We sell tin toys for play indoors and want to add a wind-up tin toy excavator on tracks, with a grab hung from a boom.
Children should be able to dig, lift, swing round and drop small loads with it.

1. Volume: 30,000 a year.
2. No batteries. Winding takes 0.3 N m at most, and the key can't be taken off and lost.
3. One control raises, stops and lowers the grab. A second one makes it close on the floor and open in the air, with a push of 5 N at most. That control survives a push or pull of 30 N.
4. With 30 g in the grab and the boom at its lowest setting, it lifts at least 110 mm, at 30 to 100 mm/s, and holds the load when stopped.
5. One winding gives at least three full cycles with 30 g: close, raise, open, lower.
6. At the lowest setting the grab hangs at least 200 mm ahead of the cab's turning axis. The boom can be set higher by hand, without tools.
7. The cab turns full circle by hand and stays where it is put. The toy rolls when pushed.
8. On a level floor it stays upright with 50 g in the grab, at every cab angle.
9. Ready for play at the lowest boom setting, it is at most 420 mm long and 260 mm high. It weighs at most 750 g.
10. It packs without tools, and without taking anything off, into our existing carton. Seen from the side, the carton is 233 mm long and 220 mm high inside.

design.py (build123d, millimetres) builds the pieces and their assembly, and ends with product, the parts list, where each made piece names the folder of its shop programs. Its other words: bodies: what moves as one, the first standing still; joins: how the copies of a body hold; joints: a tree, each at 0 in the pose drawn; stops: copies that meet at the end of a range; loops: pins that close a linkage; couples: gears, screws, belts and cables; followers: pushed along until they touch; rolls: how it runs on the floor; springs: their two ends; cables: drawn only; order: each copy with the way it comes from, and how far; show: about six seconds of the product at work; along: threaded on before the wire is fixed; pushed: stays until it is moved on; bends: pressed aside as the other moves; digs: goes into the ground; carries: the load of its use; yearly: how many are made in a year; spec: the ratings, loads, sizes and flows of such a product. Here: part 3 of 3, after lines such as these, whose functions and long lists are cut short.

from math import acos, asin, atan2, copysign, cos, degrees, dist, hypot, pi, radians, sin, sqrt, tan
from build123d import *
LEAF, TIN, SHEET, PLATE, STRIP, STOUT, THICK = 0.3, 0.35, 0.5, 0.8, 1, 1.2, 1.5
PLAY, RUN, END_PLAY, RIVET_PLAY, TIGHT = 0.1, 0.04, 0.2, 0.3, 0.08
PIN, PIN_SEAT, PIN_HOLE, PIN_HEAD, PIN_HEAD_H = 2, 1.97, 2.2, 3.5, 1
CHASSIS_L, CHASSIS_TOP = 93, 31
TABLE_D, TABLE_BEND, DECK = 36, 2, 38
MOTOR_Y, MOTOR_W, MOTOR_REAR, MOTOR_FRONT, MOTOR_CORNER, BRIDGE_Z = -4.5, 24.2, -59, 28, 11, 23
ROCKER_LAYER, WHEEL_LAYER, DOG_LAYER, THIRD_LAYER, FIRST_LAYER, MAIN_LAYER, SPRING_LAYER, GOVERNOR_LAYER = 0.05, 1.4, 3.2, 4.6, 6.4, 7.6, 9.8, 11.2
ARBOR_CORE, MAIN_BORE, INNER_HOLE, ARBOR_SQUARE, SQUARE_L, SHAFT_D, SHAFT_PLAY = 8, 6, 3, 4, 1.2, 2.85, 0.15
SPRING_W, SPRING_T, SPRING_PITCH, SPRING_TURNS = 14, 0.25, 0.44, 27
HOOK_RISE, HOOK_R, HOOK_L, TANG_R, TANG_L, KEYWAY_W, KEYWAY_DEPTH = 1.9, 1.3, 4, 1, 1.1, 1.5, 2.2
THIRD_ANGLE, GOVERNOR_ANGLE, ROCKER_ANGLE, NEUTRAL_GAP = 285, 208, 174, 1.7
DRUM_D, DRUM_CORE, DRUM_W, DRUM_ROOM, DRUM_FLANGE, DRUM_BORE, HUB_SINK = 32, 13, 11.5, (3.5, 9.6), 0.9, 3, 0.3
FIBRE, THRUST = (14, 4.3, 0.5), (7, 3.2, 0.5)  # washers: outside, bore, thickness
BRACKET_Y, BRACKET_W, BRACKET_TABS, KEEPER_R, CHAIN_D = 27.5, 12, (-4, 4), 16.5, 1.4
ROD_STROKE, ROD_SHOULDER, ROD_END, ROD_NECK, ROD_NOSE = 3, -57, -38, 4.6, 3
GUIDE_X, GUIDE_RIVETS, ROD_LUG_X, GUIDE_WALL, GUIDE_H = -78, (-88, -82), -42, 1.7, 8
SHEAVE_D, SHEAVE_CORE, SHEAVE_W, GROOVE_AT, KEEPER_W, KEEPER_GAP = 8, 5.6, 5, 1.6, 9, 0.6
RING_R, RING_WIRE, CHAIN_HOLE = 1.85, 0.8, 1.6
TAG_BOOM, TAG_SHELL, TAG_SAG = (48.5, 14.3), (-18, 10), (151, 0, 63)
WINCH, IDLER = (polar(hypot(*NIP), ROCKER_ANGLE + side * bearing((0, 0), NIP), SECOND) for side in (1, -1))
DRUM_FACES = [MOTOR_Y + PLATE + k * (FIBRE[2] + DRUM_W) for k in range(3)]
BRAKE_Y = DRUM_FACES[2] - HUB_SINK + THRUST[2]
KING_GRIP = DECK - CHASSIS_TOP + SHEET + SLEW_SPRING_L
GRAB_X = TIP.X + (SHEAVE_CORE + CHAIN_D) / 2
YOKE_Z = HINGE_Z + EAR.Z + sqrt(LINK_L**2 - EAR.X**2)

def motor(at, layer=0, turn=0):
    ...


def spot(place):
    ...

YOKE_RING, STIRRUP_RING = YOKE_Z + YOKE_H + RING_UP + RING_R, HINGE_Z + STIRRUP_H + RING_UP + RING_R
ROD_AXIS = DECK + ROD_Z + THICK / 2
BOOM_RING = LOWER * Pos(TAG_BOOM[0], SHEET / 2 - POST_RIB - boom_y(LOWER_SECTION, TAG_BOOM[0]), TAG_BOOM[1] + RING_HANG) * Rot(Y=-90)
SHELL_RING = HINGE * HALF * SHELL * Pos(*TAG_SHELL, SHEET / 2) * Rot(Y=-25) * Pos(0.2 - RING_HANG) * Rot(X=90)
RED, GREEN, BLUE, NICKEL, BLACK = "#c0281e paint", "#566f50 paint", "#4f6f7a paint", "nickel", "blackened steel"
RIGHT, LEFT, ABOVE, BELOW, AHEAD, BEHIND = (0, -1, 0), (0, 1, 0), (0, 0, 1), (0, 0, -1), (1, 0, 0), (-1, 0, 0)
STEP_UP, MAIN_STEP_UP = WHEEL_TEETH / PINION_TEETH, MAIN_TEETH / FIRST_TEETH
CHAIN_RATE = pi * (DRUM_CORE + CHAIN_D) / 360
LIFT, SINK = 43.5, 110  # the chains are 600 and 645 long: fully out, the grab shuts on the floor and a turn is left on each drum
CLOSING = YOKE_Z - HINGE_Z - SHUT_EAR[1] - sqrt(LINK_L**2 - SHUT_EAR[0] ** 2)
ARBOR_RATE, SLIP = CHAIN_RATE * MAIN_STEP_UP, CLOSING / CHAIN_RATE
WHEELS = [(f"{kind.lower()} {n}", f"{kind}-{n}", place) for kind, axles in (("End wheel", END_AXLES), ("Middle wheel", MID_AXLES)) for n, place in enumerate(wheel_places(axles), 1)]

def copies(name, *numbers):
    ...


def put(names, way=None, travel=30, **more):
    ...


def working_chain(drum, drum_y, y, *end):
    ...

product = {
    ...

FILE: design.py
    "couples": [
        {"follows": "second", "drive": "motor", "ratio": -MAIN_STEP_UP, "between": ["First pinion-1", "Main gear-1"]},
        {"follows": "third", "drive": "second", "ratio": -STEP_UP, "between": ["Pinion-1", "Gear wheel-1"]},
        {"follows": "governor", "drive": "third", "ratio": -STEP_UP, "between": ["Pinion-2", "Gear wheel-2"]},
        # The train with the knob on raise; on stop the tumbler is clear of winch and idler, on lower it drives the idler
        {"follows": "tumbler", "drive": "second", "ratio": -STEP_UP, "between": ["Pinion-3", "Gear wheel-1"]},
        {"follows": "winch", "drive": "tumbler", "ratio": -1 / STEP_UP, "between": ["Gear wheel-3", "Pinion-3"]},
        {"follows": "idler", "drive": "winch", "ratio": -1, "between": ["Gear wheel-4", "Gear wheel-3"]},
        # Drum-1 winds the stirrup's chain. Drum-2 winds the yoke's, which sinks toward the stirrup as far as the rod makes that drum lag
        {"follows": "hoist", "drive": "winch", "ratio": CHAIN_RATE, "drum": "Drum-1"},
        {"follows": "close", "drive": "slip", "ratio": CHAIN_RATE, "cable": True},
        *[{"follows": name, "drive": WHEELS[k % 2][0], "between": [copy, WHEELS[k % 2][1]], "belt": f"Track-{k % 2 + 1}"} for k, (name, copy, _) in enumerate(WHEELS[2:])],
    ],
    "rolls": {"along": AHEAD, "wheels": [[name, copy] for name, copy, _ in WHEELS[:2]]},  # the wheels run on the tracks, and these on the floor
    "followers": [{"joint": "rocker", "between": ["Rocker-1", "Cam-1"], "pushed": True}],

    "bends": [["Ratchet-1", "Main gear-1"], ["Detent leaf-1", "Knob barrel-1"]],
    "springs": [
        {"copy": "Mainspring-1", "from": ["cab", spot(motor((MOTOR_FRONT, 0), SPRING_LAYER + SPRING_W / 2))],
         "to": ["arbor", spot(motor((ARBOR_CORE / 2 - TANG_R - TANG_L, -TANG_R), SPRING_LAYER + SPRING_W / 2))]},
        {"copy": "Brake spring-1", "from": ["cab", spot(motor(WINCH, MOTOR_Y - BRACKET_Y))], "to": ["holding drum", spot(motor(WINCH, MOTOR_Y - BRAKE_Y))]},
        {"copy": "Slew spring-1", "from": ["cab", (0, 0, DECK - KING_GRIP)], "to": ["chassis", (0, 0, CHASSIS_TOP - SHEET)]},
        {"copy": "Rod spring-1", "from": ["cab", (ROD_LUG_X, 0, ROD_AXIS)], "to": ["rod", (ROD_SHOULDER, 0, ROD_AXIS)]},
    ],
    "cables": [
        working_chain("holding drum", DRUM_FACES[1] + FIBRE[2] + sum(DRUM_ROOM) / 2, GROOVE_AT, ["yoke", (GRAB_X, 0, YOKE_RING), BELOW]),
        working_chain("closing drum", DRUM_FACES[1] - sum(DRUM_ROOM) / 2, -GROOVE_AT, ["yoke", (GRAB_X + (PIN + CHAIN_D) / 2 + PLAY, -GROOVE_AT, YOKE_Z), BELOW],
                      ["stirrup", (GRAB_X, 0, STIRRUP_RING), BELOW]),
        {"d": CHAIN_D, "finish": BLACK, "through": [
            ["lower boom", spot(BOOM_RING * Pos(RING_R)), (0.8, 0.15, -1)], ["lower boom", TAG_SAG, AHEAD], ["shell 2", spot(SHELL_RING * Pos(Y=-RING_R)), (0.35, 0.05, 1)]]},
    ],
    "digs": [*copies("Shell", 1, 2), "Stirrup-1", "Weight-1"],
    "carries": [{"on": copies("Shell", 1, 2), "newtons": 0.3}],
    "spec": {
        "size": [380, None, 230], "grams": 650,
        "work": [{"drive": "motor", "by": "spring", "out": "hoist", "travel": CLOSING + LIFT + SINK, "newtons": 0.3}],
        "loads": [{"joint": "wind", "newton_metres": 0.34}, {"joint": "knob", "newton_metres": 0.34}, {"joint": "rod", "newtons": 30}],
    },
    "order": [
        {"group": "second set", "steps": [put("Spindle-1"), put("First pinion-1", RIGHT), put("Gear wheel-1", LEFT)]},
        {"group": "third set", "steps": [put("Third spindle-1"), put("Gear wheel-2", RIGHT), put("Pinion-1", LEFT)]},
        {"group": "nested sets", "steps": [put("@second set"), put("@third set", (cos(radians(THIRD_ANGLE)), 0, sin(radians(THIRD_ANGLE))))]},
        {"group": "governor set", "steps": [put("Governor spindle-1"), put("Pinion-2", LEFT), put("Stop dog-1", LEFT), put("Governor-1", RIGHT)]},
        {"group": "idler set", "steps": [put("Spindle-2"), put("Gear wheel-4", LEFT)]},
        {"group": "winch set", "steps": [put("Drum shaft-1"), put("Gear wheel-3", RIGHT)]},
        {"group": "arbor set", "steps": [put("Arbor-1"), put("Main gear-1", LEFT), put("Ratchet-1", LEFT), put("Mainspring-1", RIGHT, 40)]},
        {"group": "lid", "steps": [put("Outer plate-1"), put("Governor cup-1", LEFT), put(copies("Cup rivet", 1, 2), RIGHT)]},
        {"group": "motor", "steps": [
            put("Inner plate-1"), put("Detent leaf-1", ABOVE), put(copies("Leaf rivet", 1, 2), ABOVE), put("Knob spindle-1", BELOW), put("Cam-1", BELOW, 10),
            put("Knob barrel-1", ABOVE), put("Knob cap-1", ABOVE),
            put("Rocker-1", path=[(2, 0, -12), (0, -30, 0)]), put(["Rocker stud-1", "Rocker rivet-1"], LEFT), put("Pinion-3", RIGHT), put("Clip-1", BEHIND), put("@winch set", RIGHT, 45),
            *[put(name, LEFT, 45) for name in ("Friction washer-1", "Drum-1", "Friction washer-2", "Drum-2", "Thrust washer-1", "Brake spring-1", "Winch bracket-1")],
            *[put(name, RIGHT) for name in ("@idler set", "@nested sets", "@governor set", "@arbor set", "@lid")]]},
        {"group": "top", "steps": [put("Hood-1"), put("Stay pin-1", RIGHT, 40), put("Roof-1", BELOW)]},
        {"group": "boom", "steps": [
            put("Lower boom-1"), put("Stop pin-1", RIGHT), put("Upper boom-1", (1, 0, 1)), put("Joint pin-1", RIGHT, 40),
            *[put(f"{name}-{n}", way) for name in ("Stay pulley", "Pulley hook") for n, way in ((1, RIGHT), (2, LEFT))],
            put("Sheave-1", AHEAD), put("Sheave-2", AHEAD), put("Tip pin-1", RIGHT)]},
        {"group": "grab", "steps": [
            put("Stirrup-1"), put("Weight-1", BELOW), put("Weight pin-1", RIGHT, 40), put("Chain ring-2", in_place="opened"),
            put("Shell-1", AHEAD), put("Shell-2", BEHIND), put("Grab pin-2", RIGHT, 40),
            *[put(f"Link-{n}", ABOVE) for n in (1, 2, 3, 4)],
            *[put(copies("Link rivet", *pair), path=[(0, y, 0), (0, 0, 30)]) for pair, y in (((1, 4), 5), ((2, 3), -5))],
            put("Yoke-1", ABOVE), put("Grab pin-1", RIGHT, 40), put("Chain ring-1", in_place="opened")]},
        {"group": "base", "steps": [put("Chassis-1"), put("Turntable-1", ABOVE)]},
        put("Floor-1"), put("King pin-1", ABOVE), put("Boom bracket-1", ABOVE), put("Rod guide-1", ABOVE), put(copies("Guide rivet", 1, 2), ABOVE),
        put("Rod spring-1", ABOVE), put("Control rod-1", BEHIND, 60), put("Rod handle-1", ABOVE),
        put("@motor", ABOVE), put("Right wall-1", path=[(0, 0, 4), (0, -20, 0)]), put("Key collar-1", RIGHT), put("Left wall-1", ABOVE), put(["Rear wall-1", "Front wall-1"], ABOVE, 70),
        put("@base", BELOW), put("Slew spring-1", BELOW), put("Washer-1", BELOW),
        put("Sheave-3", AHEAD), put("Sheave-4", AHEAD), put("@boom", (1, 0, 1)), put("Foot pin-1", RIGHT), put("@top", ABOVE), put("Key wing-1", RIGHT),
        put(copies("Stay chain", 1, 2), in_place="opened"), put("@grab", BELOW), put(copies("Chain ring", 3, 4), in_place="opened"),
        put([*copies("End wheel", 1, 3), *copies("Middle wheel", 1, 3)], RIGHT), put([*copies("End axle", 1, 2), *copies("Middle axle", 1, 2)], RIGHT, 100),
        put([*copies("End wheel", 2, 4), *copies("Middle wheel", 2, 4)], LEFT),
        put(copies("Track", 1, 2), in_place="wound"),  # stretched over the rims
    ],
    "show": [
        {"move": {"wind": 1080}, "seconds": 1},
        {"move": {"roll": 50}, "seconds": 0.8},
        {"move": {"rod": ROD_STROKE}, "seconds": 0.4},
        {"move": {"motor": CLOSING / ARBOR_RATE, "slip": SLIP}, "seconds": 1, "steady": True},  # the rod holds Drum-2 while Drum-1 shuts the grab
        {"move": {"rod": 0}, "seconds": 0.3},
        {"move": {"motor": (CLOSING + LIFT - 5) / ARBOR_RATE}, "seconds": 1, "steady": True},
        {"move": {"slew": -50}, "seconds": 1.2},
    ],
}
